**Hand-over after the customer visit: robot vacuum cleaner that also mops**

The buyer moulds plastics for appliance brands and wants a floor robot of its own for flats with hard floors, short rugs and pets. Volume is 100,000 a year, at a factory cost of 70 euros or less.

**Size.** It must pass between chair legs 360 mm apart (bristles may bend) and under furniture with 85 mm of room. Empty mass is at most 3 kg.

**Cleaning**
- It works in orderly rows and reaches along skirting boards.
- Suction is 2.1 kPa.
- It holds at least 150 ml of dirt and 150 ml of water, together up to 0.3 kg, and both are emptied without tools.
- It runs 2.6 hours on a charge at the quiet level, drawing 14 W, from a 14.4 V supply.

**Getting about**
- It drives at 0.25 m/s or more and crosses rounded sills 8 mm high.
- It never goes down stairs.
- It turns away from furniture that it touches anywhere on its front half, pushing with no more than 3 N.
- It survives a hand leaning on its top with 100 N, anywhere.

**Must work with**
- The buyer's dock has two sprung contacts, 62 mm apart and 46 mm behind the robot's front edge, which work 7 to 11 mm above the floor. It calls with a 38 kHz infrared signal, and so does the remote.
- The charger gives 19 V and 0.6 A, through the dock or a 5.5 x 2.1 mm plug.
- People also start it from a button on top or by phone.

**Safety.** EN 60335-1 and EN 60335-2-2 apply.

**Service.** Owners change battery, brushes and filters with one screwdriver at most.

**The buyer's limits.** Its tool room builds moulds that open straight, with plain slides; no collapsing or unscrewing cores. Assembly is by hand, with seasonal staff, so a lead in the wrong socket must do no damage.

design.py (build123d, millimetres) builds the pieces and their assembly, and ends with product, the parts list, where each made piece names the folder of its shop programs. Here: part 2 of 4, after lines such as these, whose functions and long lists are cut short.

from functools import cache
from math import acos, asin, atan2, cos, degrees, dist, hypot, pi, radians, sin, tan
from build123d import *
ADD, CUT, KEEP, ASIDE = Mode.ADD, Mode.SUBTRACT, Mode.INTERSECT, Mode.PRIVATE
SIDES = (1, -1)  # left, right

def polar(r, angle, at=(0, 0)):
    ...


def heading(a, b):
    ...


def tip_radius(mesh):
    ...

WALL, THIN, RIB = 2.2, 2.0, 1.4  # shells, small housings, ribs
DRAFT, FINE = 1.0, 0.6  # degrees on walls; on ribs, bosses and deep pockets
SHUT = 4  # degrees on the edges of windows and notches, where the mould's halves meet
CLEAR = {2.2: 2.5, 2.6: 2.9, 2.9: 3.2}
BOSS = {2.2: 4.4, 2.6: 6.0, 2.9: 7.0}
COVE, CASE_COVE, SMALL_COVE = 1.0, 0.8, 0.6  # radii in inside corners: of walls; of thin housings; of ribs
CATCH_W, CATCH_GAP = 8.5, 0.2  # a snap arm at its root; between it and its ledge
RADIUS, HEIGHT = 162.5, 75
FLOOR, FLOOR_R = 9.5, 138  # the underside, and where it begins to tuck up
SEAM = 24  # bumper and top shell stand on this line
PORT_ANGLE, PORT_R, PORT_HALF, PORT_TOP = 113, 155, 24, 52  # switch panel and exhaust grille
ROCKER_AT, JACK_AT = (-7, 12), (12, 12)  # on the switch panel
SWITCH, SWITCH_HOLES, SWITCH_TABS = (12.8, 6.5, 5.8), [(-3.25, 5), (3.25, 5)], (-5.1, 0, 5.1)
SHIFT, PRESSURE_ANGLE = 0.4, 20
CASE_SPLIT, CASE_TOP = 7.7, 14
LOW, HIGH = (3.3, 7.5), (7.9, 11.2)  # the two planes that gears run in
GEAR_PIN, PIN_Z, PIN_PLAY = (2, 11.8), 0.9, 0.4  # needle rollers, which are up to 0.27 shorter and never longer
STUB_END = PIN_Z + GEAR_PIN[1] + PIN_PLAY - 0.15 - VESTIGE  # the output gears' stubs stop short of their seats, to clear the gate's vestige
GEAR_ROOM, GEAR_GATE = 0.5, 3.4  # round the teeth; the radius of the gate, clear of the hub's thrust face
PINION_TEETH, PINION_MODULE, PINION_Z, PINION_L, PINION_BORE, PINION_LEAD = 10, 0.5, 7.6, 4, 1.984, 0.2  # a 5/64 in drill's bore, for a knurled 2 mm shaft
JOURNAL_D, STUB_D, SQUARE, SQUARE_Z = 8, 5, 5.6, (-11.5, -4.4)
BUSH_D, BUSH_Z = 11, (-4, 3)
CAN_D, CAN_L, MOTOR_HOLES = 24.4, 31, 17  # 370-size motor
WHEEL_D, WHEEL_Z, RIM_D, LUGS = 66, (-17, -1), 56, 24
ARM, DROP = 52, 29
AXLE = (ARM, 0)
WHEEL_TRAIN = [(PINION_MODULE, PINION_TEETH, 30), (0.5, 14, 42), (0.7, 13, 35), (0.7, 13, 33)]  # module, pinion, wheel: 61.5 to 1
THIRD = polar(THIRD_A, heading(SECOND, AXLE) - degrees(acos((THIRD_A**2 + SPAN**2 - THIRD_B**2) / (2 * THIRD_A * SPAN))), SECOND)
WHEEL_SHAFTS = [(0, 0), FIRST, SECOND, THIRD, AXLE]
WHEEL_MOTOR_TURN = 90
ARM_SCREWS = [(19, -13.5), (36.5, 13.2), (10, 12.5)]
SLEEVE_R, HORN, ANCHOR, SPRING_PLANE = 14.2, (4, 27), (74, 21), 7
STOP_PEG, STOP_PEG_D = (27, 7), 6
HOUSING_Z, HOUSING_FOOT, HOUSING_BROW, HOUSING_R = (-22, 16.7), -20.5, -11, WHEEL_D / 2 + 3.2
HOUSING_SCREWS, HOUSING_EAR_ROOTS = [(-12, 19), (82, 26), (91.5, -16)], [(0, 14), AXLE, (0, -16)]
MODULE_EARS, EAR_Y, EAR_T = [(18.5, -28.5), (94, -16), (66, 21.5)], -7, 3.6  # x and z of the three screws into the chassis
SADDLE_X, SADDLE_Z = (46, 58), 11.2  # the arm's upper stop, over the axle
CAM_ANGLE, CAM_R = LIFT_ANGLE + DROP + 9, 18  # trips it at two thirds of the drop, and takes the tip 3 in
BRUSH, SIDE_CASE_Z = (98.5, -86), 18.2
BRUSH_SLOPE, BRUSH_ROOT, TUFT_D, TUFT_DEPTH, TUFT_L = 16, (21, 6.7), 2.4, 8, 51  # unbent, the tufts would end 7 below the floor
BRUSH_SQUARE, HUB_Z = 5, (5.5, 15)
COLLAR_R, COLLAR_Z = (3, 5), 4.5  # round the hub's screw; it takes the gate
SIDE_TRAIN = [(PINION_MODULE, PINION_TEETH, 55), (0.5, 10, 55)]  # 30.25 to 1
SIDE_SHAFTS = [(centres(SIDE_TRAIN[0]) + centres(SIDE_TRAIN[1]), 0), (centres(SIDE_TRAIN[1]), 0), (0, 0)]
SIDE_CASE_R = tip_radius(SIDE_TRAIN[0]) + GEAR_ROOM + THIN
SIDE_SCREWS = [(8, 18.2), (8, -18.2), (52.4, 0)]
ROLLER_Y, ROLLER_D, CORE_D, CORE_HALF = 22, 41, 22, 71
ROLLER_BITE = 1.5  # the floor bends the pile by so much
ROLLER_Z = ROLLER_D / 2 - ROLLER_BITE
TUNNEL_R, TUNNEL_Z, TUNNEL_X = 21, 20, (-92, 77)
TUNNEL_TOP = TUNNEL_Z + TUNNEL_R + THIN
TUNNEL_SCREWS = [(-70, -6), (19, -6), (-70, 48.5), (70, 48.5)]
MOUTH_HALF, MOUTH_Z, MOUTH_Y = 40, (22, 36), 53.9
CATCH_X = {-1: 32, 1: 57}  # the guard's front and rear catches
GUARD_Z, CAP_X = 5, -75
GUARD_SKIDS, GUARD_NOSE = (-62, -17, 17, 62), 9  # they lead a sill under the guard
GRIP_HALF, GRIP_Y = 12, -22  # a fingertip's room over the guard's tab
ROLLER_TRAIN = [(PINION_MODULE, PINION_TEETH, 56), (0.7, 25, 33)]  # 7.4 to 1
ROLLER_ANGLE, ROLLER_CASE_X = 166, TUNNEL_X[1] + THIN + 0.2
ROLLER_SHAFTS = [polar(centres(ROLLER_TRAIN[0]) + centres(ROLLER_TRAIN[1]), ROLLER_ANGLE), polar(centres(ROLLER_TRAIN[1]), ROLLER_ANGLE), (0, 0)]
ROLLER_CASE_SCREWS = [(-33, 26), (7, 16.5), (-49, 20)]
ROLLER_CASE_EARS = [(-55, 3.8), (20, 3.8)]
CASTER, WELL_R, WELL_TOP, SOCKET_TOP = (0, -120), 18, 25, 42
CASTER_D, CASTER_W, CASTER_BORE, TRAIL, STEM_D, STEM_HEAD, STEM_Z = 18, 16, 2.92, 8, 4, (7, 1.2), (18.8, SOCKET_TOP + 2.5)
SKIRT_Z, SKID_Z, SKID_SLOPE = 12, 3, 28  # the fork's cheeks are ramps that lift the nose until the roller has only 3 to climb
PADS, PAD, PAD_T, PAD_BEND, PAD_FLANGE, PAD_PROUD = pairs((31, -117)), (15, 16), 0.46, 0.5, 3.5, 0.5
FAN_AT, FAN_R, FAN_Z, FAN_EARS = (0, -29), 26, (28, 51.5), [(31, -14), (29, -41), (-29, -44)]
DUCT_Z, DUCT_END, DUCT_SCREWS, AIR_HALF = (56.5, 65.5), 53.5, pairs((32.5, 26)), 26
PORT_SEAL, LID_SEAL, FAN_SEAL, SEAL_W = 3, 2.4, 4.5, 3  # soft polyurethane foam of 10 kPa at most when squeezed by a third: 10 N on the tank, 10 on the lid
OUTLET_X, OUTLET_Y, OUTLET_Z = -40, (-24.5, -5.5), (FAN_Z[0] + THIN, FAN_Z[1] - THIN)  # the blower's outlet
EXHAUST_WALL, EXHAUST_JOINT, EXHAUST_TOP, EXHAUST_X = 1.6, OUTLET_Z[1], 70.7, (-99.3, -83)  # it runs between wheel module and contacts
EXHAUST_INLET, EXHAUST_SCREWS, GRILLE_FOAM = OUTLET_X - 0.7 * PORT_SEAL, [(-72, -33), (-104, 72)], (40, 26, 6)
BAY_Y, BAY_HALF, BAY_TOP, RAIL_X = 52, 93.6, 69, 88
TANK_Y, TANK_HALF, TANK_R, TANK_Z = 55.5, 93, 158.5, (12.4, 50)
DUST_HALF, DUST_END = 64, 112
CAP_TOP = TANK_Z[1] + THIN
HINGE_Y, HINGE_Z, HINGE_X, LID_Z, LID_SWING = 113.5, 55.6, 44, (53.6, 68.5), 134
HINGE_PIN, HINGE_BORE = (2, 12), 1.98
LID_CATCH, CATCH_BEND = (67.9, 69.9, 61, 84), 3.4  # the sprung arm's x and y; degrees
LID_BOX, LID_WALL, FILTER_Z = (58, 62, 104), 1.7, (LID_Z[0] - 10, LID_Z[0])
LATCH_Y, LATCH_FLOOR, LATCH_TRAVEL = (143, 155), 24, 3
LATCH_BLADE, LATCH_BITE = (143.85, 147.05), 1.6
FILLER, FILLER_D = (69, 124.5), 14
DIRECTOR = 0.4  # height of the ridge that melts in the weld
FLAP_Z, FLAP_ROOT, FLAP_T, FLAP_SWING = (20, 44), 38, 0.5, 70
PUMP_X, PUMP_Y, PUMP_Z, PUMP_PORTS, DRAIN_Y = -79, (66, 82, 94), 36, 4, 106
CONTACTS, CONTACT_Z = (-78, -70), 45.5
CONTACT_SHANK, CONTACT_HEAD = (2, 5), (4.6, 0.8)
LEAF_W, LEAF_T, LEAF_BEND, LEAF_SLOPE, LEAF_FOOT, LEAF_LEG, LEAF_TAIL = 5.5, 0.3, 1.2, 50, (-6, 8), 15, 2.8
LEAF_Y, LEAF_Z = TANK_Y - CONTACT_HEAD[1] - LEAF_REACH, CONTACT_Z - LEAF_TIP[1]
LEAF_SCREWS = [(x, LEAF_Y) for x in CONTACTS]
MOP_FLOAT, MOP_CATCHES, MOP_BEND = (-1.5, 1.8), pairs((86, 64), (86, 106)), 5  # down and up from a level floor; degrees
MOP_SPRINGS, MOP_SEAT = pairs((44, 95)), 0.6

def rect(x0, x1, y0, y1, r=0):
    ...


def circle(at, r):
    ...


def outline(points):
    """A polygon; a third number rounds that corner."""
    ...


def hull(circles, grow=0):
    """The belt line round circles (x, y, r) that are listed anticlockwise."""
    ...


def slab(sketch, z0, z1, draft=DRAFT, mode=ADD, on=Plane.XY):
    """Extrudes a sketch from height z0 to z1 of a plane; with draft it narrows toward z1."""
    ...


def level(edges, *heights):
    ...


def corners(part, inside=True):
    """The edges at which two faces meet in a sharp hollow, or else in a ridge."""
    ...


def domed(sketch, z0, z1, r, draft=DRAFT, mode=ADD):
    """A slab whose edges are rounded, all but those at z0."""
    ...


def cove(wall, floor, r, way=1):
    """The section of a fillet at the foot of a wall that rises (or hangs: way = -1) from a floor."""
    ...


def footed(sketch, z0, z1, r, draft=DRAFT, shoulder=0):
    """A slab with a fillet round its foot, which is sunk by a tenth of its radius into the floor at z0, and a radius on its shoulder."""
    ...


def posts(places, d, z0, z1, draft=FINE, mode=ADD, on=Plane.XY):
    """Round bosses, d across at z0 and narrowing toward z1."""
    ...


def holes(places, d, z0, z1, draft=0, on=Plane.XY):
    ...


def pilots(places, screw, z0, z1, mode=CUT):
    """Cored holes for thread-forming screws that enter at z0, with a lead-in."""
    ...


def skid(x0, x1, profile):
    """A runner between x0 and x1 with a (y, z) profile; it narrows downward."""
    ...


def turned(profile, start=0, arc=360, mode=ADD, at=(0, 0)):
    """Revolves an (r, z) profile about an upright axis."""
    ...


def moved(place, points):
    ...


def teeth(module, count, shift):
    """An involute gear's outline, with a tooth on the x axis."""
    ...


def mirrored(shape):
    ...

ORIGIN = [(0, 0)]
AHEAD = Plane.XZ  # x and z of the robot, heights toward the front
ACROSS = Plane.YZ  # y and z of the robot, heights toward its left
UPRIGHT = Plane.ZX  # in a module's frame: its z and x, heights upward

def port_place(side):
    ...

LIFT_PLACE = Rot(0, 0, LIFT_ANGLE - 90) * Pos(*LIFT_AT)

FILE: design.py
def make_charging_pad():
    """A hat section: its crown shows through the bottom cover, its flanges lie between cover and chassis"""
    crown, brim, rise, outer = PAD[1] / 2, PAD[1] / 2 + PAD_FLANGE, PAD_PROUD + THIN, PAD_BEND + PAD_T
    half = [(crown, 0, outer), (crown, rise, PAD_BEND), (brim, rise), (brim, rise + PAD_T), (crown - PAD_T, rise + PAD_T, outer), (crown - PAD_T, PAD_T, PAD_BEND)]
    with BuildPart() as part:
        slab(outline(half + [(-y, *rest) for y, *rest in half[::-1]]), -PAD[0] / 2, PAD[0] / 2, 0, on=ACROSS)
    return part.part


def port_plate():
    slab(rect(-PORT_HALF, PORT_HALF, 0, PORT_TOP - SEAM, 1), -THIN, 0, 0)


def make_switch_panel():
    with BuildPart() as part:
        port_plate()
        slab(Pos(*ROCKER_AT) * rect(-9.6, 9.6, -6.45, 6.45), -THIN, 0, 0, CUT)  # rocker opening 19.2 x 12.9
        holes([JACK_AT], 8.2, -THIN, 0)  # 5.5 x 2.1 jack, M8
    return part.part


def make_exhaust_grille():
    with BuildPart() as part:
        port_plate()
        for k in range(8):
            x = 4.8 * (k - 3.5)
            slab(hull([(x, 4.5, 1.7), (x, 22, 1.7)]), -THIN, 0, 0, CUT)
    return part.part


def make_exhaust_foam():
    width, height, thickness = GRILLE_FOAM
    with BuildPart() as part:  # open-cell
        slab(rect(-width / 2, width / 2, 1, 1 + height, 2), 0, thickness, 0)
    return part.part


# ---------------------------------------------------------------- gears and gearcases
def make_motor_pinion():
    with BuildPart() as part:
        slab(teeth(PINION_MODULE, PINION_TEETH, SHIFT), 0, PINION_L, 0)
        holes(ORIGIN, PINION_BORE, 0, PINION_L)
        holes(ORIGIN, PINION_BORE + 2 * PINION_LEAD, 0, PINION_LEAD, 45)
    return part.part


def cluster(driven, driving, wheel_plane):
    """A wheel and the next stage's pinion in one, turning on a steel pin."""
    pinion_plane = (LOW[0], HIGH[0]) if wheel_plane == HIGH else (LOW[1], HIGH[1])
    rim, hub = tip_radius(driven) - 2.25 * driven[0] - 1.4, driving[0] * (driving[1] / 2 + 1 + SHIFT)
    with BuildPart() as part:
        slab(teeth(driven[0], driven[2], -SHIFT), *wheel_plane, 0)
        slab(teeth(driving[0], driving[1], SHIFT), *pinion_plane, 0)
        if rim > 6:  # the web is thinned from the free face
            face, depth = (HIGH[1], -1.3 if hub < 8 else -1) if wheel_plane == HIGH else (LOW[0], 1.8)
            turned([(2.6, face), (rim, face), (rim - 0.3, face + depth), (2.9, face + depth)], mode=CUT)
            posts([(GEAR_GATE, 0)], 2.4, face + depth, face, 5)  # takes the gate
        if hub > 8:  # a large pinion is cored too
            turned([(2.6, LOW[0]), (hub - 3.2, LOW[0]), (hub - 3.5, HIGH[0]), (2.9, HIGH[0])], mode=CUT)
        holes(ORIGIN, GEAR_PIN[0] + 0.15, LOW[0], HIGH[1])
    return part.part


def make_first_gear():
    return cluster(*WHEEL_TRAIN[0:2], HIGH)


def make_second_gear():
    return cluster(*WHEEL_TRAIN[1:3], LOW)


def make_third_gear():
    return cluster(*WHEEL_TRAIN[2:4], HIGH)


def make_side_gear():
    return cluster(*SIDE_TRAIN, HIGH)


def make_roller_gear():
    return cluster(*ROLLER_TRAIN, HIGH)


def square(size, r=0.6):
    return rect(-size / 2, size / 2, -size / 2, size / 2, r)


def make_output_gear():
    """Ends in a square that drives a wheel or the roller."""
    module, _, count = WHEEL_TRAIN[-1]
    with BuildPart() as part:
        slab(teeth(module, count, -SHIFT), *LOW, 0)
        turned([(4.2, LOW[1]), (8.8, LOW[1]), (8.5, LOW[1] - 1.8), (4.5, LOW[1] - 1.8)], mode=CUT)
        posts(ORIGIN, JOURNAL_D - 0.2, LOW[0], SQUARE_Z[1], 0)
        slab(square(SQUARE), SQUARE_Z[1], SQUARE_Z[0], FINE)
        posts(ORIGIN, STUB_D, LOW[1], STUB_END)
        posts(ORIGIN, STUB_D + 1.2, LOW[1], HIGH[1])  # thrust shoulder
        pilots(ORIGIN, 2.9, SQUARE_Z[0], -2)
        holes(ORIGIN, 2.9, CASE_TOP, -0.5, FINE)
    return part.part


def make_brush_gear():
    module, _, count = SIDE_TRAIN[-1]
    shoulder = HUB_Z[1] - SIDE_CASE_Z
    with BuildPart() as part:
        slab(teeth(module, count, -SHIFT), *LOW, 0)
        turned([(4, LOW[1]), (11.5, LOW[1]), (11.2, LOW[1] - 2), (4.3, LOW[1] - 2)], mode=CUT)
        posts(ORIGIN, 7.2, LOW[0], shoulder)
        slab(square(BRUSH_SQUARE), shoulder, shoulder - 4.3, FINE)
        posts(ORIGIN, 3.2, LOW[1], STUB_END)
        posts(ORIGIN, 4, LOW[1], HIGH[1])  # thrust shoulder
        pilots(ORIGIN, 2.6, shoulder - 4.3, LOW[0] + 2)
    return part.part


def case_half(circles, upper, waisted=False):
    """One half of a gearcase round circles (x, y, r): the lower has a lip that keeps the grease in, the upper its rebate."""
    def block(grow, z0, z1, draft, mode):
        if not waisted:
            return slab(hull(circles, grow), z0, z1, draft, mode)
        for x, y, r in circles:
            posts([(x, y)], 2 * (r + grow), z0, z1, draft, mode)

    def hollow(z0, z1):
        for plan in [circle((x, y), r - THIN) for x, y, r in circles] if waisted else [hull(circles, -THIN)]:
            domed(plan, z0, z1, CASE_COVE, DRAFT, CUT)

    if upper:
        block(0, CASE_SPLIT, CASE_TOP, DRAFT, ADD)
        hollow(CASE_SPLIT, CASE_TOP - 1.8)
        block(-0.92, CASE_SPLIT, CASE_SPLIT + 1.2, 0, CUT)
    else:
        block(0, CASE_SPLIT, 0, DRAFT, ADD)
        block(-1.05, CASE_SPLIT, CASE_SPLIT + 1, 0, ADD)
        hollow(CASE_SPLIT + 1, THIN)


def pin_seats(places, upper, d=GEAR_PIN[0] + 0.05):
    face, wall, end = (HIGH[1] + 0.15, CASE_TOP - 1.8, PIN_Z + GEAR_PIN[1] + PIN_PLAY) if upper else (LOW[0] - 0.15, THIN, PIN_Z)
    posts(places, d + 2.6, wall, face, 5)
    holes(places, d, face, end)


def motor_holes(at, turn):
    return [polar(MOTOR_HOLES / 2, turn + a, at) for a in (0, 180)]


def motor_seat(at, turn, z0, z1):
    holes([at], 6.5, z0, z1)
    holes(motor_holes(at, turn), 3.2, z0, z1)


def bush_seat(at):
    posts([at], BUSH_D + 4, THIN, BUSH_Z[0], DRAFT)
    holes([at], BUSH_D - 0.1, BUSH_Z[0], THIN)
    holes([at], BUSH_D + 0.2, BUSH_Z[0], THIN - 3, 2.8)  # lead-in


def case_ears(places, toward, z0, z1, draft=0):
    """Ears that run from each screw into the case's wall."""
    for at, to in zip(places, toward):
        slab(Pos(*at) * Rot(0, 0, heading(at, to)) * hull([(0, 0, 3.1), (4.5, 0, 3.1)]), z0, z1, draft)


def case_circle(at, mesh):
    return (*at, tip_radius(mesh) + GEAR_ROOM + THIN)


# ---------------------------------------------------------------- wheel modules
ARM_CIRCLES = [(0, 0, SLEEVE_R + 0.15), (*ARM_SCREWS[0], 4.6), case_circle(THIRD, WHEEL_TRAIN[2]), case_circle(AXLE, WHEEL_TRAIN[3]), (*ARM_SCREWS[1], 4.6), (*ARM_SCREWS[2], 4.6)]
HORN_CIRCLES = [(0, 8, 5), (8, 10, 5), (*HORN, 3.6)]


@cache
def make_left_gearcase():
    """The inner half. Its sleeve round the motor is the pivot, and carries the cam for the lift switch."""
    end = HOUSING_Z[0] + THIN + 0.2
    with BuildPart() as part:
        case_half(ARM_CIRCLES, False)
        holes(ARM_SCREWS, 9, CASE_SPLIT + 1, CASE_SPLIT)
        posts(ARM_SCREWS, 6.4, THIN, CASE_SPLIT)
        slab(hull(HORN_CIRCLES), THIN, 0, 0)
        posts(ORIGIN, 2 * SLEEVE_R - 0.1, 0, HOUSING_Z[0] - 2.5)
        turned(cove(SLEEVE_R - 0.1, 0, CASE_COVE, -1), -75, 75 + CAM_ANGLE)
        posts([polar(SLEEVE_R - 3.1, -10)], 8.3, 0, end)
        slab(Rot(0, 0, CAM_ANGLE) * hull([(SLEEVE_R - 1.4, 0, 2), (CAM_R - 1.4, 0, 1.4)]), 0, end, FINE)
        holes(ORIGIN, CAN_D + 0.7, HOUSING_Z[0] - 2.5, 0, FINE)
        bush_seat(AXLE)
        fillet([edge for edge in level(corners(part), 0) if edge.is_closed], CASE_COVE)
        pin_seats(WHEEL_SHAFTS[1:4] + [HORN], False)
        motor_seat((0, 0), WHEEL_MOTOR_TURN, 0, LOW[0])
        pilots(ARM_SCREWS, 2.6, CASE_SPLIT, 0.95)
    return part.part


@cache
def make_left_gearcase_lid():
    with BuildPart() as part:
        case_half(ARM_CIRCLES, True)
        slab(hull(HORN_CIRCLES), CASE_TOP - 1.8, CASE_TOP, 0)
        posts(ARM_SCREWS, 8.4, CASE_TOP - 1, CASE_SPLIT)
        posts(ORIGIN, 12, CASE_TOP, HOUSING_Z[1] - THIN, 0)
        posts(ORIGIN, 8, CASE_TOP, HOUSING_Z[1], 0)
        holes(ORIGIN, 4.6, CASE_TOP - 1.8, HOUSING_Z[1] - 1.2, DRAFT)
        posts([STOP_PEG], STOP_PEG_D, CASE_TOP, HOUSING_Z[1], 0)
        holes([STOP_PEG], STOP_PEG_D - 3.4, CASE_TOP - 1.8, HOUSING_Z[1] - 1.4, DRAFT)
        pin_seats(WHEEL_SHAFTS[1:4] + [HORN], True)
        pin_seats([AXLE], True, STUB_D + 0.1)
        holes(ARM_SCREWS, 5.5, CASE_TOP, CASE_SPLIT + 1.8, FINE)
        holes(ARM_SCREWS, CLEAR[2.6], CASE_SPLIT, CASE_TOP)
    return part.part


HOUSING_CIRCLES = [(0, 0, SLEEVE_R + 2.6), (30, -30, 10), (ARM + 26.2, -30, 10), (*AXLE, HOUSING_R), (*HORN, 7.5)]


def housing_wall(z):
    return z - 1.8 if z > 0 else z + THIN


def housing_foot(z):
    slab(rect(-40, 110, -70, HOUSING_FOOT), z, 0, SHUT, CUT)


def housing_half(z):
    """A tub from the parting at z = 0 to its side wall at z, open underneath."""
    slab(hull(HOUSING_CIRCLES), 0, z, FINE)
    domed(hull(HOUSING_CIRCLES, -1.8), 0, housing_wall(z), CASE_COVE, FINE, CUT)
    slab(rect(-30, 60, -60, HOUSING_BROW), 0, housing_wall(z), SHUT, CUT)
    housing_foot(z)


def mounting_ear(x0, x1, y, root, hole, tip, thick=EAR_T):
    """An ear that lies level in the robot and is so thick at its hole."""
    grow = abs(hole - root) * tan(radians(FINE))
    slab(rect(x0, x1, y - grow, y + thick + grow), root, tip, FINE)


def ear_holes(ears, screw, y, thick=EAR_T):
    holes([(z, x) for x, z in ears], CLEAR[screw], y - 0.1, y + thick + 0.1, on=UPRIGHT)


@cache
def make_left_wheel_housing():
    wall = HOUSING_Z[0] + THIN
    screw, peg = moved(LIFT_PLACE, SWITCH_HOLES)
    (front, front_z), (rear, rear_z) = MODULE_EARS[:2]
    with BuildPart() as part:
        case_ears(HOUSING_SCREWS, HOUSING_EAR_ROOTS, 0, -7.6, FINE)
        housing_half(HOUSING_Z[0])
        posts(ORIGIN, 2 * SLEEVE_R + 3.6, HOUSING_Z[0], HOUSING_Z[0] - 2.5, 0)
        mounting_ear(front - 4, front + 4, EAR_Y, HOUSING_Z[0], front_z, front_z - 4)
        mounting_ear(ARM + 35, rear + 4, EAR_Y, 0, rear_z, rear_z - 4)
        posts([screw], BOSS[2.2], wall, wall - 9)
        posts([peg], 1.9, wall, wall + 3, 0)
        holes(ORIGIN, 2 * SLEEVE_R - 0.1, wall + CASE_COVE, HOUSING_Z[0] - 2.5, FINE)
        holes(moved(LIFT_PLACE, [(SWITCH_TABS[0] / 2, SWITCH[1] + 6.5)]), 7.5, wall, HOUSING_Z[0])  # the switch's lead
        pilots([screw], 2.2, wall, wall - 7.9)
        pilots(HOUSING_SCREWS, 2.6, 0, -6.6)
        ear_holes(MODULE_EARS[:2], 2.9, EAR_Y)
    return part.part


@cache
def make_left_housing_cover():
    wall, (x, z) = HOUSING_Z[1] - 1.8, MODULE_EARS[2]
    reach, start = hypot(*STOP_PEG), heading((0, 0), STOP_PEG)
    slack = degrees(0.2 / reach)
    with BuildPart(mode=ASIDE) as saddle:  # with two ribs up to the roof
        slab(rect(*SADDLE_X, 12, 18), wall, SADDLE_Z, DRAFT)
        for edge, way in zip(SADDLE_X, SIDES):
            slab(rect(edge, edge + way * 1.6, 12, HOUSING_R - 1.2), wall, SADDLE_Z, DRAFT)
        slab(hull(ARM_CIRCLES), CASE_SPLIT, wall, DRAFT, CUT)
    with BuildPart() as part:
        case_ears(HOUSING_SCREWS, HOUSING_EAR_ROOTS, 0, THIN)
        housing_half(HOUSING_Z[1])
        mounting_ear(x - 4, x + 4, EAR_Y, HOUSING_Z[1], z, z + 4)
        add(saddle.part)
        posts([ANCHOR], 5, wall, SPRING_PLANE - 3.8)
        holes(ORIGIN, 8.25, wall, HOUSING_Z[1])
        with BuildSketch(Plane.XY.offset(wall)):  # the curved slot whose lower end stops the drop
            with BuildLine(mode=ASIDE) as arc:
                CenterArc((0, 0), reach, start - DROP + slack, DROP)
            SlotArc(arc.line.edge(), STOP_PEG_D + 0.4)
        extrude(amount=1.8, mode=CUT)
        pilots([ANCHOR], 2.2, SPRING_PLANE - 3.8, wall - 2)
        holes(HOUSING_SCREWS, CLEAR[2.6], 0, THIN)
        ear_holes(MODULE_EARS[2:], 2.9, EAR_Y)
    return part.part


def make_right_gearcase():
    return mirrored(make_left_gearcase())


def make_right_gearcase_lid():
    return mirrored(make_left_gearcase_lid())


def make_right_wheel_housing():
    return mirrored(make_left_wheel_housing())


def make_right_housing_cover():
    return mirrored(make_left_housing_cover())


WHEEL_MIDDLE = sum(WHEEL_Z) / 2
CROWN = [(RIM_D / 2 - 0.4, WHEEL_Z[0]), (RIM_D / 2, WHEEL_MIDDLE), (RIM_D / 2 - 0.4, WHEEL_Z[1])]


def make_wheel():
    (inner, outer), rim, seat = WHEEL_Z, RIM_D / 2 - THIN - 0.2, SQUARE_Z[0]
    with BuildPart() as part:
        turned([(0, seat - 2), (3.2, seat - 2), (3.3, inner), *CROWN, (rim, outer), (rim - 0.2, inner + THIN), (5.5, inner + THIN), (5.4, SQUARE_Z[1] - 0.1), (0, SQUARE_Z[1] - 0.1)])
        for k in range(6):
            slab(Rot(0, 0, 60 * k) * rect(5, rim + 0.5, -RIB / 2, RIB / 2), inner + THIN, inner + 9, FINE)
        fillet([edge for edge in corners(part) if (edge @ 0.5).Z > inner + THIN / 2 and hypot(*tuple(edge @ 0.5)[:2]) > 4], COVE)
        slab(square(SQUARE + 0.1), SQUARE_Z[1], seat, FINE, CUT)
        holes(ORIGIN, CLEAR[2.9], inner, seat)
    return part.part


def make_tyre():
    r = WHEEL_D / 2
    with BuildSketch(mode=ASIDE) as lugs:
        with PolarLocations(0, LUGS):
            add(outline([(r - 2.6, -2.8), (r + 0.2, -1.8), (r + 0.2, 1.8), (r - 2.6, 2.8)]))
        Circle(r, mode=KEEP)
    with BuildPart() as part:
        turned([*CROWN, (r - 2.1, WHEEL_Z[1]), (r - 2, WHEEL_MIDDLE), (r - 2.1, WHEEL_Z[0])])
        for row, end in enumerate(WHEEL_Z):  # two staggered rows
            slab(Rot(0, 0, row * 180 / LUGS) * lugs.sketch, WHEEL_MIDDLE, end, 0)
    return part.part


# ---------------------------------------------------------------- side brushes
SIDE_CIRCLES = [(*at, SIDE_CASE_R) for at in SIDE_SHAFTS]


SIDE_EAR_ROOTS = [(8, 0), (8, 0), (0, 0)]


def make_side_case():
    with BuildPart() as part:
        case_ears(SIDE_SCREWS, SIDE_EAR_ROOTS, CASE_SPLIT - THIN, CASE_SPLIT)
        case_half(SIDE_CIRCLES, False, True)
        posts(ORIGIN, 11.2, LOW[0] - 0.15, -WALL, DRAFT)
        pin_seats(SIDE_SHAFTS[1:2], False)
        holes(ORIGIN, 7.35, LOW[0], -WALL, FINE)
        holes(SIDE_SCREWS, CLEAR[2.6], 0, CASE_SPLIT)
    return part.part


def make_side_case_lid():
    with BuildPart() as part:
        case_ears(SIDE_SCREWS, SIDE_EAR_ROOTS, CASE_SPLIT, CASE_SPLIT + THIN)
        case_half(SIDE_CIRCLES, True, True)
        pin_seats(SIDE_SHAFTS[1:2], True)
        pin_seats(ORIGIN, True, 3.3)
        motor_seat(SIDE_SHAFTS[0], 90, HIGH[1], CASE_TOP)
        holes(SIDE_SCREWS, CLEAR[2.6], CASE_SPLIT, CASE_SPLIT + THIN)
    return part.part


def tuft_place(k):
    """At the mouth of an arm, with z along the bristles."""
    return Rot(0, 0, 120 * k) * Pos(BRUSH_ROOT[0], 0, BRUSH_ROOT[1]) * Rot(0, 90 + BRUSH_SLOPE, 0)


def make_brush_hub(drilled=True):
    (low, high), (bore, lip) = HUB_Z, COLLAR_R
    with BuildPart() as part:
        turned([(bore, COLLAR_Z), (lip, COLLAR_Z), (lip + 1, low), (10.5, low, 0.8), (11, low + 2.5), (10.9, high - 3), (9.2, high - 3), (9, low + THIN), (5.2, low + THIN), (5, high), (0, high), (0, low + 3), (2.9, low + 3)], 60)
        for k in range(3):
            arm = Rot(0, 0, 120 * k) * Pos(BRUSH_ROOT[0], 0, BRUSH_ROOT[1]) * Rot(0, BRUSH_SLOPE, 0)
            for face in SIDES:
                slab(rect(-11.4, 0, -2.3, 2.3), 0, face * 2.2, 9, on=Plane(arm))
        slab(square(BRUSH_SQUARE + 0.1), high, high - 4.3, FINE, CUT)
        holes(ORIGIN, CLEAR[2.6], low, high)
        for k in range(3 if drilled else 0):
            holes(ORIGIN, TUFT_D, 0, -TUFT_DEPTH, on=Plane(tuft_place(k)))
    return part.part


def make_bristle_tuft():
    """As the floor bends it; own origin at the mouth of its arm, x outward."""
    strand, stiff, slope = 1.1, 3, radians(BRUSH_SLOPE)
    start, knee = polar(stiff - 1, -BRUSH_SLOPE), polar(stiff, -BRUSH_SLOPE)
    with BuildPart() as part:
        posts(ORIGIN, TUFT_D - 0.06, -TUFT_DEPTH + 0.2, stiff + 0.5, 0, on=Plane(Rot(0, 90 + BRUSH_SLOPE, 0)))
        for fan, lift in ((-2.4, 0), (-1.2, 0.7), (0, 0), (1.2, 0.7), (2.4, 0)):  # the bristles, in five strands
            rise, lie = lift / 2 - 0.15, strand / 2 + lift - BRUSH_ROOT[1]
            bend = (knee[1] + rise - lie) / (1 - cos(slope))
            land = knee[0] + bend * sin(slope)
            upright = Plane(Rot(0, 0, fan) * Pos(0, 0.15 * fan) * AHEAD.location)
            with BuildLine(upright) as path:
                Line((start[0], start[1] + rise), (knee[0], knee[1] + rise))
                RadiusArc((knee[0], knee[1] + rise), (land, lie), -bend)
                Line((land, lie), (land + TUFT_L - stiff - bend * slope, lie))
            with BuildSketch(Plane(path.line @ 0, z_dir=path.line % 0)):
                Circle(strand / 2)
            sweep(path=path.line)
    return part.part


def washer(outer, inner, thickness):
    with BuildPart() as part:
        posts(ORIGIN, outer, 0, thickness, 0)
        holes(ORIGIN, inner, 0, thickness)
    return part.part


def make_felt_washer():
    return washer(14, 7.4, 1)


# ---------------------------------------------------------------- roller
ROLLER_CIRCLES = [case_circle((0, 0), ROLLER_TRAIN[1]), case_circle(ROLLER_SHAFTS[1], ROLLER_TRAIN[0]), (*ROLLER_SHAFTS[0], 14)]
ROLLER_HULL = [*ROLLER_CIRCLES, ROLLER_CIRCLES[1]]
ROLLER_MOTOR_TURN = ROLLER_ANGLE + 90
ROLLER_EAR_ROOTS = [(-30, 9), (0, 0), ROLLER_SHAFTS[0]]


def make_roller_case():
    y = TUNNEL_Z - ROLLER_Z
    with BuildPart() as part:
        case_ears(ROLLER_CASE_SCREWS, ROLLER_EAR_ROOTS, CASE_SPLIT, 0, FINE)
        for (x, z), root in zip(ROLLER_CASE_EARS, (-46, 13)):
            mounting_ear(x + (4 if x > 0 else -4), root, y, CASE_SPLIT, z, 0, THIN)
        case_half(ROLLER_HULL, False)
        bush_seat((0, 0))
        pin_seats(ROLLER_SHAFTS[1:2], False)
        motor_seat(ROLLER_SHAFTS[0], ROLLER_MOTOR_TURN, 0, LOW[0])
        pilots(ROLLER_CASE_SCREWS, 2.6, CASE_SPLIT, 1)
        ear_holes(ROLLER_CASE_EARS, 2.6, y, THIN)
    return part.part


def make_roller_case_lid():
    with BuildPart() as part:
        case_ears(ROLLER_CASE_SCREWS, ROLLER_EAR_ROOTS, CASE_SPLIT, CASE_SPLIT + THIN)
        case_half(ROLLER_HULL, True)
        pin_seats(ROLLER_SHAFTS[1:2], True)
        pin_seats(ORIGIN, True, STUB_D + 0.1)
        holes(ROLLER_CASE_SCREWS, CLEAR[2.6], CASE_SPLIT, CASE_SPLIT + THIN)
    return part.part


def tunnel(grow, z0, z1, mode):
    """The tunnel's block between two heights, drafted toward z1."""
    slab(rect(TUNNEL_X[0] - grow, TUNNEL_X[1] + grow, ROLLER_Y - TUNNEL_R - grow, ROLLER_Y + TUNNEL_R + grow), z0, z1, FINE, mode)


def arch(r):
    """What lies outside the tunnel's round front."""
    return outline([(ROLLER_Y - r - 1, TUNNEL_Z), (ROLLER_Y - r, TUNNEL_Z), (ROLLER_Y - r + 0.3, TUNNEL_Z + r, r - 2), (ROLLER_Y + r + 1, TUNNEL_Z + r), (ROLLER_Y + r + 1, TUNNEL_Z + r + 1), (ROLLER_Y - r - 1, TUNNEL_Z + r + 1)])


def suction_mouth(mode):
    slab(rect(-MOUTH_HALF, MOUTH_HALF, *MOUTH_Z, 2), -MOUTH_Y, -ROLLER_Y - TUNNEL_R + 1, DRAFT, mode, AHEAD)


def make_roller_housing():
    low, high = MOUTH_Z
    with BuildPart(mode=ASIDE) as room:
        front, rear, roof = ROLLER_Y - TUNNEL_R, ROLLER_Y + TUNNEL_R, TUNNEL_TOP - THIN
        slab(outline([(front - 0.1, FLOOR), (rear + 0.1, FLOOR), (rear - 0.25, roof), (front + 0.3, roof, TUNNEL_R - 2)]), -100, 100, 0, on=ACROSS)
        slab(rect(TUNNEL_X[0] - 0.1, TUNNEL_X[1] + 0.1, front - 5, rear + 5), FLOOR, roof, FINE, KEEP)
        fillet(corners(room, False) - level(room.edges(), FLOOR), CASE_COVE)
    with BuildPart() as part:
        tunnel(THIN, TUNNEL_Z, TUNNEL_TOP, ADD)
        slab(arch(TUNNEL_R + THIN), -100, 100, 0, CUT, ACROSS)
        tunnel(THIN, TUNNEL_Z, FLOOR, ADD)
        # the mouth toward the bin, with the gasket's flange
        slab(rect(-MOUTH_HALF - THIN, MOUTH_HALF + THIN, ROLLER_Y + TUNNEL_R, MOUTH_Y - 1), TUNNEL_Z, high + THIN, FINE)
        for z, way in ((high + THIN, 1), (TUNNEL_Z, -1)):
            slab(outline(cove(ROLLER_Y + TUNNEL_R + THIN - 0.25, z, COVE, way)), -MOUTH_HALF - 1.7, MOUTH_HALF + 1.7, 0, on=ACROSS)
        for end in (high + 4.5, low - 4.5):
            slab(rect(-MOUTH_HALF - 5, MOUTH_HALF + 5, MOUTH_Y - THIN, MOUTH_Y), TUNNEL_Z, end, FINE)
        # ears, ledges for the guard's catches, bosses for the duct and the contacts
        case_ears(TUNNEL_SCREWS, [(x, ROLLER_Y) for x, _ in TUNNEL_SCREWS], TUNNEL_Z, TUNNEL_Z + THIN)
        for way, x in CATCH_X.items():
            for side in SIDES:
                slab(rect(side * x - 6, side * x + 6, ROLLER_Y + way * (TUNNEL_R + 1), ROLLER_Y + way * (TUNNEL_R + 4)), TUNNEL_Z, TUNNEL_Z + THIN, 0)
        posts(DUCT_SCREWS, BOSS[2.6], TUNNEL_TOP - 1, DUCT_Z[0] - THIN)
        slab(rect(CONTACTS[0] - 4.4, CONTACTS[1] + 4.4, LEAF_Y - 2.9, LEAF_Y + 2.9), TUNNEL_TOP - 1, LEAF_Z + 1, FINE)
        for x in CONTACTS:  # each leaf lies between two fences
            slab(rect(x - LEAF_W / 2 - 0.12, x + LEAF_W / 2 + 0.12, LEAF_Y - 4, LEAF_Y + 4), LEAF_Z, LEAF_Z + 1, 0, CUT)
        add(room.part, mode=CUT)
        suction_mouth(CUT)
        holes([(ROLLER_Y, ROLLER_Z)], BUSH_D + 4.2, ROLLER_CASE_X, TUNNEL_X[1] - 1, on=ACROSS)
        holes(TUNNEL_SCREWS, CLEAR[2.6], TUNNEL_Z, TUNNEL_Z + THIN)
        pilots(DUCT_SCREWS, 2.6, DUCT_Z[0] - THIN, TUNNEL_TOP)
        pilots(LEAF_SCREWS, 2.6, LEAF_Z, TUNNEL_TOP)
    return part.part


def tapered(planes, profile, root, mode):
    """A blade with this profile on each plane; it is CATCH_W wide at height root and narrows upward."""
    heights = [z for _, z in profile]
    half = CATCH_W / 2 + (root - min(heights)) * tan(radians(SHUT))
    with BuildPart(mode=ASIDE) as blade:
        slab(outline(profile), -half, half, 0)
        slab(rect(-half, half, -5, 5), min(heights), max(heights), SHUT, KEEP, UPRIGHT)
    add([plane.location * blade.part for plane in planes], mode=mode)


def catch_windows(planes, root, grip, barb, back, mode=CUT):
    """The way, through a floor THIN thick, of the steel that forms the back of each barb."""
    floor, tip, high = root - THIN, -barb - CATCH_GAP, grip + barb / tan(radians(back))
    tapered(planes, [(0, floor), (0, root), (0.6, root), (0.6, high), (tip, high), (tip - (high - floor) * tan(radians(SHUT)), floor)], root, mode)


def catches(planes, root, grip, barb, back):
    """Snap arms that rise from height root and hook toward -x of their planes, at height grip. Their sloping backs let go at a firm pull."""
    tip, top, rise = -barb - CATCH_GAP, grip + barb + 2.6, 1 / tan(radians(back))
    catch_windows(planes, root, grip, barb, back)
    tapered(planes, [(0, root), (1.5, root), (1.3, top), (0.3, top), (tip, grip + barb * rise + 0.4), (tip, grip + barb * rise), (CATCH_GAP, grip - 2 * CATCH_GAP * rise)], root, ADD)

GUARD_SNAPS = (  # planes, root, grip, barb, slope of its back
    [Plane((side * x, way * (TUNNEL_R + THIN + 2.2), 0), (0, way, 0), (way, 0, 0)) for way, x in CATCH_X.items() for side in SIDES], FLOOR, TUNNEL_Z + THIN + 0.02, 0.7, 45,
)


def make_roller_guard():
    """Own origin under the roller's axis."""
    (x0, x1), top, out = TUNNEL_X, GUARD_Z + THIN, TUNNEL_R + THIN
    with BuildPart() as part:
        slab(rect(x0 - THIN, x1 + 1.6, -out, out, 1.5), FLOOR, GUARD_Z, 12)
        slab(rect(1 - GRIP_HALF, GRIP_HALF - 1, -out - GUARD_NOSE, -TUNNEL_R, 2), FLOOR, FLOOR - THIN, 12)  # the tab to pull it off by
        for x in GUARD_SKIDS:
            skid(x - 1, x + 1, [(-out - GUARD_NOSE, FLOOR), (-out - GUARD_NOSE + 0.1, FLOOR - 0.6), (1.2 - out, GUARD_Z), (-TUNNEL_R, GUARD_Z), (-TUNNEL_R, FLOOR)])
        slab(rect(x0, x1 - 0.4, -TUNNEL_R, TUNNEL_R), FLOOR, top, DRAFT, CUT)
        for way, x in CATCH_X.items():
            for side in SIDES:
                slab(rect(side * x - 7, side * x + 7, way * (TUNNEL_R + 0.3), way * (out + 4.6), 1), FLOOR, FLOOR - THIN, 0)
        catches(*GUARD_SNAPS)
        for side in SIDES:
            slab(rect(side * 1.5, side * (CORE_HALF + 3.5), -17, 17, 2), GUARD_Z, top, 0, CUT)
            slab(rect(CAP_X - 5, CAP_X - 2.2, side * 9, side * 17), top, top + 9, FINE)  # holds the idle cap in
            for end, way in ((x0, 1), (x1, -1)):  # tongues in the tunnel's corners take the drag off the catches, and let it tilt out
                slab(rect(end - way * 0.3, end + way * 10, side * (TUNNEL_R - 1.9), side * (TUNNEL_R + 0.3)), top, FLOOR, 0)
                slab(rect(end + way * 0.3, end + way * 10, side * (TUNNEL_R - 1.9), side * (TUNNEL_R - 0.2)), FLOOR, FLOOR + 1.5, 16)
        slab(rect(x1 - 3, x1 + 3, -8.5, 8.5), FLOOR, FLOOR - 0.5, 0, CUT)
    return part.part


LIP = [(17, 5), (17, 4), (18.6, 4), (17, 0.4), (18, 0), (20.2, 4), (21.6, 4), (21.6, 5)]  # it wipes the floor


def make_guard_lip():
    with BuildPart() as part:
        slab(outline(LIP), -CAP_X, CAP_X, 0, on=ACROSS)
    return part.part


def make_roller_core():
    with BuildPart() as part:
        posts(ORIGIN, CORE_D, -CORE_HALF, CORE_HALF, 0)
        holes(ORIGIN, CORE_D - 2 * THIN, -CORE_HALF, CORE_HALF)
    return part.part


def make_roller_pile():
    """Four broad rows of soft nylon, wound in a V."""
    backing = CORE_D / 2 + 0.5
    with BuildSketch(mode=ASIDE) as rows:
        with PolarLocations(0, 4):
            add(outline([(9, -4), (ROLLER_D / 2 + 1, -7), (ROLLER_D / 2 + 1, 7), (9, 4)]))
        Circle(ROLLER_D / 2 - ROLLER_BITE, mode=KEEP)
        Circle(backing - 0.2, mode=CUT)
    with BuildPart() as part:
        posts(ORIGIN, 2 * backing, -CORE_HALF, CORE_HALF, 0)
        for side in SIDES:
            for row in rows.faces():
                add(Solid.extrude_linear_with_rotation(Pos(0, 0, side * 2.5) * row, (0, 0, side * 2.5), (0, 0, side * (CORE_HALF - 3)), side * 60))
        holes(ORIGIN, CORE_D + 0.1, -CORE_HALF, CORE_HALF)
    return part.part


def roller_plug():
    """Spigot and hair flange; z = 0 at the core's end."""
    spigot = CORE_D / 2 - THIN - 0.04
    turned([(0, 0), (spigot - 1.7, 0, CASE_COVE), (spigot - 1.6, -8), (spigot - 0.4, -8), (spigot - 0.08, -7.4), (spigot, 0), (15, 0), (15, THIN), (0, THIN)])


def make_drive_plug():
    face, mouth = ROLLER_CASE_X - CORE_HALF, SQUARE_Z[1] - 0.1
    with BuildPart() as part:
        roller_plug()
        turned([(8.3, THIN), (10, THIN), (9.8, 5.3), (8.4, 5.3)])
        posts(ORIGIN, 10.4, THIN, face + mouth, 0)
        posts(ORIGIN, 10.4, 0, face + SQUARE_Z[0] - 1.8)
        slab(square(SQUARE + 0.3), face + mouth, face + SQUARE_Z[0] - 0.3, FINE, CUT)
    return part.part


BEARING_X = CAP_X - 2.5  # the inner face of the 683 ball bearing


def make_idle_plug():
    with BuildPart() as part:
        roller_plug()
        posts(ORIGIN, 7, 0, -7)
        posts(ORIGIN, 6.4, THIN, THIN + 1.5, 0)
        holes(ORIGIN, 2.96, -1, -5.5)
        holes(ORIGIN, 3.3, THIN + 1.5, -1, 1.5)
    return part.part


def make_idle_cap():
    """Shuts the tunnel's end and holds the bearing; z points away from the roller."""
    r, low = TUNNEL_R - 0.5, GUARD_Z + THIN - ROLLER_Z
    seat = CAP_X - BEARING_X
    with BuildPart() as part:
        slab(outline([(-r, low), (r, low), (r, r + 1, r - 1), (-r, r + 1)]), 0, THIN, 0)
        posts(ORIGIN, 11, THIN, seat + 5.5, DRAFT)
        fillet(corners(part), COVE)
        holes(ORIGIN, 7.5, 0, seat, 5)
        holes(ORIGIN, 6.92, seat, seat + 3)
        holes(ORIGIN, 5.6, seat + 3, seat + 4.2, 5)
    return part.part


# ---------------------------------------------------------------- caster
CHEEK = CASTER_W / 2 + 0.3


def roller_notch(mode):
    slab(rect(0.5 - CHEEK, CHEEK - 0.5, TRAIL, WELL_R + 1), SKIRT_Z, CASTER_D - 0.5, SHUT, mode)


def make_caster_fork():
    disc, rim = STEM_Z[0] + STEM_HEAD[1], WELL_R - 1
    toe = TRAIL - 4.5
    nose = toe - (SKIRT_Z - SKID_Z) / tan(radians(SKID_SLOPE))
    with BuildPart(mode=ASIDE) as cheeks:
        for side in SIDES:
            skid(side * CHEEK, side * (CHEEK + 2.6), [(-rim, disc), (-rim, SKIRT_Z), (nose, SKIRT_Z), (toe, SKID_Z), (TRAIL, SKID_Z), (rim, SKIRT_Z), (rim, disc)])
        turned([(0, 0), (rim - 0.8, 0), (rim - 0.4, SKIRT_Z), (rim - 1.7, disc), (0, disc)], mode=KEEP)
    with BuildPart() as part:
        turned([(0, disc), (14.2, disc), (15.2, SKIRT_Z), (rim, SKIRT_Z), (16, disc + THIN, 2), (4.6, disc + THIN), (4.5, WELL_TOP - 0.8), (3, WELL_TOP - 0.5), (2.9, WELL_TOP), (0, WELL_TOP)])
        add(cheeks.part)
        fillet(level(corners(part), disc), CASE_COVE)
        roller_notch(CUT)
        holes(ORIGIN, STEM_D - 0.08, disc, WELL_TOP)
        holes([(TRAIL, CASTER_D / 2)], CASTER_BORE, -12, 12, on=ACROSS)
    return part.part


def make_caster_roller():
    r, half = CASTER_D / 2, CASTER_W / 2
    with BuildPart() as part:
        with BuildSketch(Plane.XZ):
            with BuildLine():
                ThreePointArc((r - 2, -half + 0.5), (r, 0), (r - 2, half - 0.5))
                cored = [(r - 3.2, half - 0.5), (r - 3.5, 1), (3.3, 1), (3, half), (1.6, half)]
                Polyline((r - 2, half - 0.5), *cored, *[(x, -z) for x, z in cored[::-1]], (r - 2, -half + 0.5))
            make_face()
        revolve(axis=Axis.Z)
    return part.part


CLIP_GROOVE = (3.2, SOCKET_TOP + 0.15, SOCKET_TOP + 0.8)  # DIN 6799 3.2


def make_caster_stem():
    (low, high), (head, height), (groove, start, end), r = STEM_Z, STEM_HEAD, CLIP_GROOVE, STEM_D / 2
    with BuildPart() as part:
        turned([(0, low), (head / 2, low, 0.3), (head / 2, low + height), (r, low + height), (r, start), (groove / 2, start), (groove / 2, end), (r, end), (r, high - 0.4), (r - 0.4, high), (0, high)])
    return part.part


# ---------------------------------------------------------------- air path
DUCT_CIRCLES = [(*FAN_AT, 19), (AIR_HALF - 3, DUCT_END + 8, 6), (3 - AIR_HALF, DUCT_END + 8, 6)]


def duct_end(z0, z1):
    slab(rect(-50, 50, DUCT_END - 1, 80), 40, 80, 0, CUT)
    slab(rect(-AIR_HALF - 6, AIR_HALF + 6, DUCT_END - THIN, DUCT_END), z0, z1, FINE)


def make_duct_tray():
    floor = DUCT_Z[0]
    with BuildPart() as part:
        slab(hull(DUCT_CIRCLES), floor, floor - THIN, 0)
        slab(hull(DUCT_CIRCLES, -THIN - 0.1), floor, floor + 1, 0)  # a tongue locates the hood for welding
        slab(hull(DUCT_CIRCLES, -THIN - 1.1), floor, floor + 1, 0, CUT)
        slab(hull([(*at, 3.5) for at in DUCT_SCREWS]), floor, floor - THIN, 0)
        duct_end(floor, CAP_TOP + 0.5)
        holes([FAN_AT], 27, floor, floor - THIN)
        holes(DUCT_SCREWS, CLEAR[2.6], floor, floor - THIN)
    return part.part


def duct_bore(mode):
    domed(hull(DUCT_CIRCLES, 0.05 - THIN), *DUCT_Z, COVE, SHUT, mode)


def make_duct_hood():
    floor, roof = DUCT_Z
    with BuildPart() as part:
        domed(hull(DUCT_CIRCLES), floor, roof + THIN, COVE + THIN, SHUT)
        duct_end(floor, BAY_TOP - 0.2)
        duct_bore(CUT)
    return part.part


def exhaust_outline(inset=0):
    """From the blower's outlet, over the roller's tunnel and round the wheel module to the grille's foam, which it presses by 0.5."""
    inlet, (front, rear), (outer, inner) = EXHAUST_INLET, (OUTLET_Y[0] - SEAL_W, OUTLET_Y[1] + SEAL_W), EXHAUST_X
    width, _, thickness = GRILLE_FOAM
    mouth = moved(port_place(-1), [(end * width / 2, THIN + thickness - 0.5 - PORT_R) for end in SIDES])
    corner = (-BAY_HALF - 3.4, BAY_Y - 1, 1)
    with BuildSketch(mode=ASIDE) as sketch:
        add(outline([(inlet, front), (inlet, rear), (-66, rear, 6), (inner, 24, 10), (inner, corner[1], 12), corner, (corner[0], 62, 6), mouth[1], mouth[0], (outer, 35.3, 1), (outer, front, 16)]))
        if inset:
            offset(amount=-inset)
    return sketch.sketch


def exhaust_ears(z0, z1):
    case_ears(EXHAUST_SCREWS, [(-72, 0), (-110, 58)], z0, z1)
    slab(Pos(*EXHAUST_SCREWS[0]) * rect(-3.1, 3.1, -3.1, 1, 0.8), z0, z1, 0)  # a flat for the gate
    holes(EXHAUST_SCREWS, CLEAR[2.6], z0, z1)


def exhaust_notches(mode):
    """Where the air comes in and goes out."""
    half = GRILLE_FOAM[0] / 2 - 2.2
    slab(rect(OUTLET_X - 7, OUTLET_X + 1, OUTLET_Y[0] - 0.6, OUTLET_Y[1] + 0.6), EXHAUST_JOINT, OUTLET_Z[0], SHUT, mode)
    slab(port_place(-1) * rect(-half, half, -151, -143), EXHAUST_JOINT, SEAM + 3.5, SHUT, mode)


def make_exhaust_tray():
    """Shallow over the tunnel, with a well at each end."""
    def tub(inset, mode):
        for well, floor in (
            (rect(-RADIUS, 0, -RADIUS, RADIUS), TUNNEL_TOP + 0.4),
            (rect(-RADIUS, 0, -RADIUS, OUTLET_Y[1] + SEAL_W - inset), OUTLET_Z[0] - SEAL_W),
            (port_place(-1) * rect(-40, 40, -RADIUS, -131.5 - inset), SEAM + 1),
        ):
            domed(exhaust_outline(inset) & well, EXHAUST_JOINT, floor + inset, EXHAUST_WALL / 2, FINE, mode)

    with BuildPart() as part:
        exhaust_ears(EXHAUST_JOINT - THIN, EXHAUST_JOINT)
        tub(0, ADD)
        tub(EXHAUST_WALL, CUT)
        exhaust_notches(CUT)
    return part.part


def make_exhaust_hood():
    with BuildPart() as part:
        exhaust_ears(EXHAUST_JOINT, EXHAUST_JOINT + THIN)
        domed(exhaust_outline(), EXHAUST_JOINT, EXHAUST_TOP, EXHAUST_WALL / 2, FINE)
        domed(exhaust_outline(EXHAUST_WALL), EXHAUST_JOINT, EXHAUST_TOP - EXHAUST_WALL, EXHAUST_WALL / 2, FINE, CUT)
    return part.part


def gasket(half, height, border, thickness):
    with BuildPart() as part:
        slab(rect(-half - border, half + border, -height / 2 - border, height / 2 + border, 2), 0, thickness, 0)
        slab(rect(-half, half, -height / 2, height / 2, 1), 0, thickness, 0, CUT)
    return part.part


def make_inlet_seal():
    return gasket(MOUTH_HALF, MOUTH_Z[1] - MOUTH_Z[0], SEAL_W, PORT_SEAL)


def make_outlet_seal():
    return gasket(AIR_HALF, DUCT_Z[1] - DUCT_Z[0] - 1, SEAL_W, PORT_SEAL)


def make_exhaust_seal():
    return gasket((OUTLET_Y[1] - OUTLET_Y[0]) / 2, OUTLET_Z[1] - OUTLET_Z[0], SEAL_W, PORT_SEAL)


LID_OPENING = (62, TANK_Y + 4, 106)


def make_lid_seal():
    return gasket(LID_OPENING[0], LID_OPENING[2] - LID_OPENING[1], SEAL_W, LID_SEAL)


def make_fan_seal():
    return washer(40, 28, FAN_SEAL)


# ---------------------------------------------------------------- tank, lid and mop
def tank_round(inset, mode):
    low, high = TANK_Z
    turned([(0, low + inset), (146 - inset / 2, low + inset), (TANK_R - 0.5 - inset, 22 + inset / 2), (TANK_R - inset, high), (0, high)], mode=mode)


def weld_lines(grow):
    """The middles of the walls round the water and round the dust."""
    middle = DUST_END + THIN / 2
    with BuildSketch(mode=ASIDE) as water:
        add(rect(-TANK_HALF + THIN / 2 - grow, TANK_HALF - THIN / 2 + grow, middle - grow, 170))
        Circle(TANK_R - THIN / 2 + grow, mode=KEEP)
        add(rect(grow - 13.2, 13.2 - grow, LATCH_Y[0] - 1.2 + grow, 170, 1.5 - grow), mode=CUT)
    return water.sketch, rect(-DUST_HALF - THIN / 2 - grow, DUST_HALF + THIN / 2 + grow, TANK_Y + THIN / 2 - grow, middle + grow)


def thumb_opening(mode):
    slab(rect(-10.6, 10.6, LATCH_Y[1] - 3, TANK_R + 3), TANK_Z[1], LATCH_FLOOR + 8, SHUT, mode)


def make_tank():
    """Dust in the middle, water behind it, a dry room on each side."""
    (low, high), floor, inner = TANK_Z, TANK_Z[0] + THIN, TANK_HALF - THIN
    with BuildPart(mode=ASIDE) as water:
        slab(rect(-inner, inner, DUST_END + THIN, 170, 2), high, floor, FINE)
        tank_round(THIN, KEEP)
        slab(rect(-14.4, 14.4, LATCH_Y[0] - 2.4, 170, 2), low, high, FINE, CUT)
        fillet(corners(water, False) - level(water.edges(), high), COVE)
    with BuildPart(mode=ASIDE) as director:  # drawn as moulded: it melts flat as the cap is welded down
        for line in weld_lines(0.1 + DIRECTOR * tan(radians(35))):
            slab(line, high, high + DIRECTOR, 35)
        for line in weld_lines(-0.1):
            slab(line, high + DIRECTOR, high, 35, CUT)
    with BuildPart() as part:
        slab(rect(-TANK_HALF, TANK_HALF, TANK_Y, 170, 4), high, low, DRAFT)
        tank_round(0, KEEP)
        add(water.part, mode=CUT)
        domed(rect(-DUST_HALF, DUST_HALF, TANK_Y + THIN, DUST_END, 3), high, floor, COVE, DRAFT, CUT)
        for side in SIDES:
            domed(rect(side * (DUST_HALF + THIN), side * inner, TANK_Y + THIN, DUST_END, 2), high, floor, COVE, DRAFT, CUT)
        add(director.part)
        for x, y in MOP_CATCHES:
            side = x / abs(x)
            slab(rect(x - side * CATCH_GAP, x + side * 2.8, y - 4.1, y + 4.1), low, floor, 0, CUT)
        holes(MOP_SPRINGS, 6.6, low, low + MOP_SEAT, 20)
        # latch pocket with its thumb opening, and the finger grip under it
        domed(rect(-12, 12, *LATCH_Y, 1), high, LATCH_FLOOR - SMALL_COVE, SMALL_COVE, FINE, CUT)
        slab(rect(-10.6, 10.6, LATCH_Y[0] + 1.6, LATCH_Y[1] - 1.4, 1), LATCH_FLOOR - SMALL_COVE, LATCH_FLOOR, 0)  # the latch's stop and the spring's seat
        thumb_opening(CUT)
        domed(rect(-12, 12, LATCH_Y[0], 165, 1.4), low, LATCH_FLOOR - THIN - 0.4, COVE, DRAFT, CUT)
        posts([(0, sum(LATCH_Y) / 2 + 1)], 4.4, LATCH_FLOOR, LATCH_FLOOR + 3, 3)
        # pump cradles, the socket of the outlet tube
        for y, r in ((PUMP_Y[0] + 4, 6), (PUMP_Y[2] - 6, 7.5)):
            slab(rect(PUMP_X - 12.6, PUMP_X + 13.6, y - 0.9, y + 0.9), floor, PUMP_Z + 2, FINE)
            fillet([edge for edge in corners(part) if 0.5 < abs((edge @ 0.5).Y - y) < 1 and (edge @ 0.5).X < -DUST_HALF and (edge @ 0.5).Z > floor - 0.1], SMALL_COVE)
            slab(rect(PUMP_X - r - 0.25, PUMP_X + r + 0.25, y - 2, y + 2), PUMP_Z + 2, PUMP_Z - r, FINE, CUT)
        posts([(PUMP_X, DRAIN_Y)], 6.6, floor, floor + 6)
        posts([(PUMP_X, DRAIN_Y)], 4.2, low, low - 2)
        holes([(PUMP_X, DRAIN_Y)], 3.8, floor + 6, floor, FINE)
        holes([(PUMP_X, DRAIN_Y)], 2, low - 2, floor)
        tank_ports(CUT)
    return part.part


def tank_ports(mode, beyond=0):
    """The dirt inlet, the holes for the two contacts, and the round hole that squeezes the inlet tube by a tenth, with the way for its core."""
    slab(rect(-MOUTH_HALF, MOUTH_HALF, *MOUTH_Z, 2), beyond - TANK_Y, -TANK_Y - 3, 0, mode, AHEAD)
    posts([(x, CONTACT_Z) for x in CONTACTS], CONTACT_SHANK[0] - 0.015, beyond - TANK_Y, -TANK_Y - 3, 0, mode, AHEAD)
    posts([(PUMP_X, PUMP_Z + PUMP_PORTS)], 5.6, beyond - TANK_Y, 1 - DUST_END, 0, mode, AHEAD)
    posts([(PUMP_X, PUMP_Z + PUMP_PORTS)], 3.6, 1 - DUST_END, -DUST_END - 3, 0, mode, AHEAD)


def make_inlet_flap():
    """Hangs inside the dirt inlet by its upper edge: 50 Pa of suction lifts it, and it keeps the dirt in when the fan stops."""
    with BuildPart() as part:
        slab(rect(-MOUTH_HALF - 3, MOUTH_HALF + 3, 0, FLAP_Z[1] - FLAP_Z[0], 2), 0, FLAP_T, 0)
    return part.part


def make_tank_cap():
    low, (half, front, rear) = TANK_Z[1], LID_OPENING
    with BuildPart(mode=ASIDE) as lug:  # round, so that the lid's edge swings past
        slab(rect(-1.05, 1.05, -4, 4), CAP_TOP, HINGE_Z + 4, FINE)
        slab(outline([(-3.1, CAP_TOP), (3.1, CAP_TOP), (3, HINGE_Z + 3, 2.9), (-3, HINGE_Z + 3, 2.9)]), -2, 2, 0, KEEP, ACROSS)
    with BuildPart() as part:
        slab(rect(-TANK_HALF, TANK_HALF, TANK_Y, 170, 4), low, CAP_TOP, 0)
        posts(ORIGIN, 2 * TANK_R, low, CAP_TOP, 0, KEEP)
        feet = [(153.2, low + 1), (157.8, low + 1), (157.8, CAP_TOP - 0.05), (156.8, CAP_TOP - 0.05, CASE_COVE)], [(154.2, CAP_TOP - 0.05, CASE_COVE), (153.2, CAP_TOP - 0.05)]
        turned([*feet[0], (155.9, LID_Z[1]), (154.4, LID_Z[1]), *feet[1]], 90 - 36, 72)  # fills the shell's opening
        for side in SIDES:  # hinge lugs, catch slots, and tongues that locate it for welding
            for x in (HINGE_X - 5.2, HINGE_X + 5.2):
                add(Pos(side * x, HINGE_Y) * lug.part)
            slab(rect(side * (LID_CATCH[0] - 1.5), side * (LID_CATCH[1] + 0.2), LID_CATCH[2] - 0.5, LID_CATCH[2] + 6.5), low, CAP_TOP, 0, CUT)
            slab(rect(side * (TANK_HALF - THIN - 1.4), side * (TANK_HALF - THIN - 0.15), 62, 108), low, low - 1.5, 0)
            slab(rect(side * 20, side * 70, DUST_END + THIN + 0.15, DUST_END + THIN + 1.4), low, low - 1.5, 0)
        # the latch's guide; its play lies behind the blade, so that the seals can't push the tank out
        footed(rect(-10, 10, LATCH_BLADE[0] - 1.9, LATCH_BLADE[1] + 2.1, 1), CAP_TOP, CAP_TOP + 8, CASE_COVE, FINE)
        slab(rect(-7.3, 7.3, LATCH_BLADE[0] - 0.08, LATCH_BLADE[1] + 0.4), low, CAP_TOP + 8, FINE, CUT)
        slab(rect(PUMP_X - 0.8, PUMP_X + 0.8, PUMP_Y[1] + 2, PUMP_Y[2] - 2), low, PUMP_Z + 7.55, FINE)  # holds the pump down
        slab(rect(-half, half, front, rear, 2), low, CAP_TOP, 0, CUT)
        holes([FILLER], FILLER_D, low, CAP_TOP)
        for side in SIDES:
            holes([(HINGE_Y, HINGE_Z)], HINGE_BORE, side * (HINGE_X - 7), side * (HINGE_X + 7), on=ACROSS)
    return part.part


def lid_outlet(mode):
    slab(rect(-AIR_HALF, AIR_HALF, *DUCT_Z, 1), -TANK_Y, -LID_BOX[1] - 4.5, DRAFT, mode, AHEAD)


def lid_box(inset, r=1.5):
    half, front, rear = LID_BOX
    return rect(inset - half, half - inset, front + inset, rear - inset, r)


def hook_taper(side, inner, end, mode):
    """A block that narrows downward like a catch's hook, from x = inner outward and down to the height end."""
    _, x1, y0, _ = LID_CATCH
    slab(rect(side * inner, side * (x1 + 2), y0 - THIN * tan(radians(SHUT)), y0 + 6.4), HINGE_Z, end, SHUT, mode)


def make_bin_lid():
    (low, top), front, (x0, x1, y0, y1) = LID_Z, LID_BOX[1], LID_CATCH
    skirt = FILTER_Z[0] - 3
    with BuildPart() as part:
        slab(rect(-66.5, 66.5, TANK_Y, HINGE_Y - 3.5, 2), low, HINGE_Z, 0)
        domed(lid_box(LID_WALL, 3), HINGE_Z, top, CASE_COVE + LID_WALL, FINE)
        slab(lid_box(0, 3), low, skirt, FINE)
        fillet(corners(part), CASE_COVE)
        # outlet toward the duct
        slab(rect(-AIR_HALF - THIN, AIR_HALF + THIN, TANK_Y + 1, front + 4.2), HINGE_Z, top - 0.5, FINE)
        slab(rect(-AIR_HALF - 6, AIR_HALF + 6, TANK_Y, TANK_Y + THIN), HINGE_Z, top, FINE)
        for side in SIDES:
            posts([(HINGE_Y, HINGE_Z)], 5.2, side * (HINGE_X - 3.9), side * (HINGE_X + 3.9), 0, on=ACROSS)
            slab(rect(side * (HINGE_X - 3.9), side * (HINGE_X + 3.9), HINGE_Y - 5, HINGE_Y), low, HINGE_Z, 0)
            holes([(HINGE_Y, HINGE_Z)], HINGE_PIN[0] + 0.2, side * (HINGE_X - 4), side * (HINGE_X + 4), on=ACROSS)
            # a sprung arm on each side hooks under the cap
            slab(rect(side * 65, side * x1, y1, y1 + 5), low, HINGE_Z, 0)
            slab(rect(side * x0, side * x1, y0, y1 + 5), HINGE_Z, HINGE_Z + 5, FINE)
            slab(rect(side * x0, side * x1, y0, y1 + 5), low, HINGE_Z, 0)
            hook = [(x0, low), (x0 + 0.1, 47.5), (x1 - 0.5, 47.5), (x1 + 0.8, TANK_Z[1] - 0.5), (x1 + 0.8, TANK_Z[1] - 0.05), (x1, TANK_Z[1] - 0.05), (x1, low)]
            with BuildPart():
                slab(outline([(side * x, z) for x, z in hook]), -y0, -y0 - 7, 0, on=AHEAD)
                hook_taper(side, x0 - 1, 47.5, KEEP)
        domed(lid_box(LID_WALL), skirt, low, SMALL_COVE, FINE, CUT)
        domed(lid_box(2 * LID_WALL), low, top - THIN, CASE_COVE, FINE, CUT)  # suction draws the filter onto the ledge between the two
        slab(rect(-60, 60, sum(LID_BOX[1:]) / 2 - 8, sum(LID_BOX[1:]) / 2 + 8), skirt, FILTER_Z[0] + 4.5, 5, CUT)  # two notches, to pinch the filters out
        lid_outlet(CUT)
    return part.part


LATCH_PAD = (LATCH_FLOOR + LATCH_TRAVEL, LATCH_FLOOR + 12)
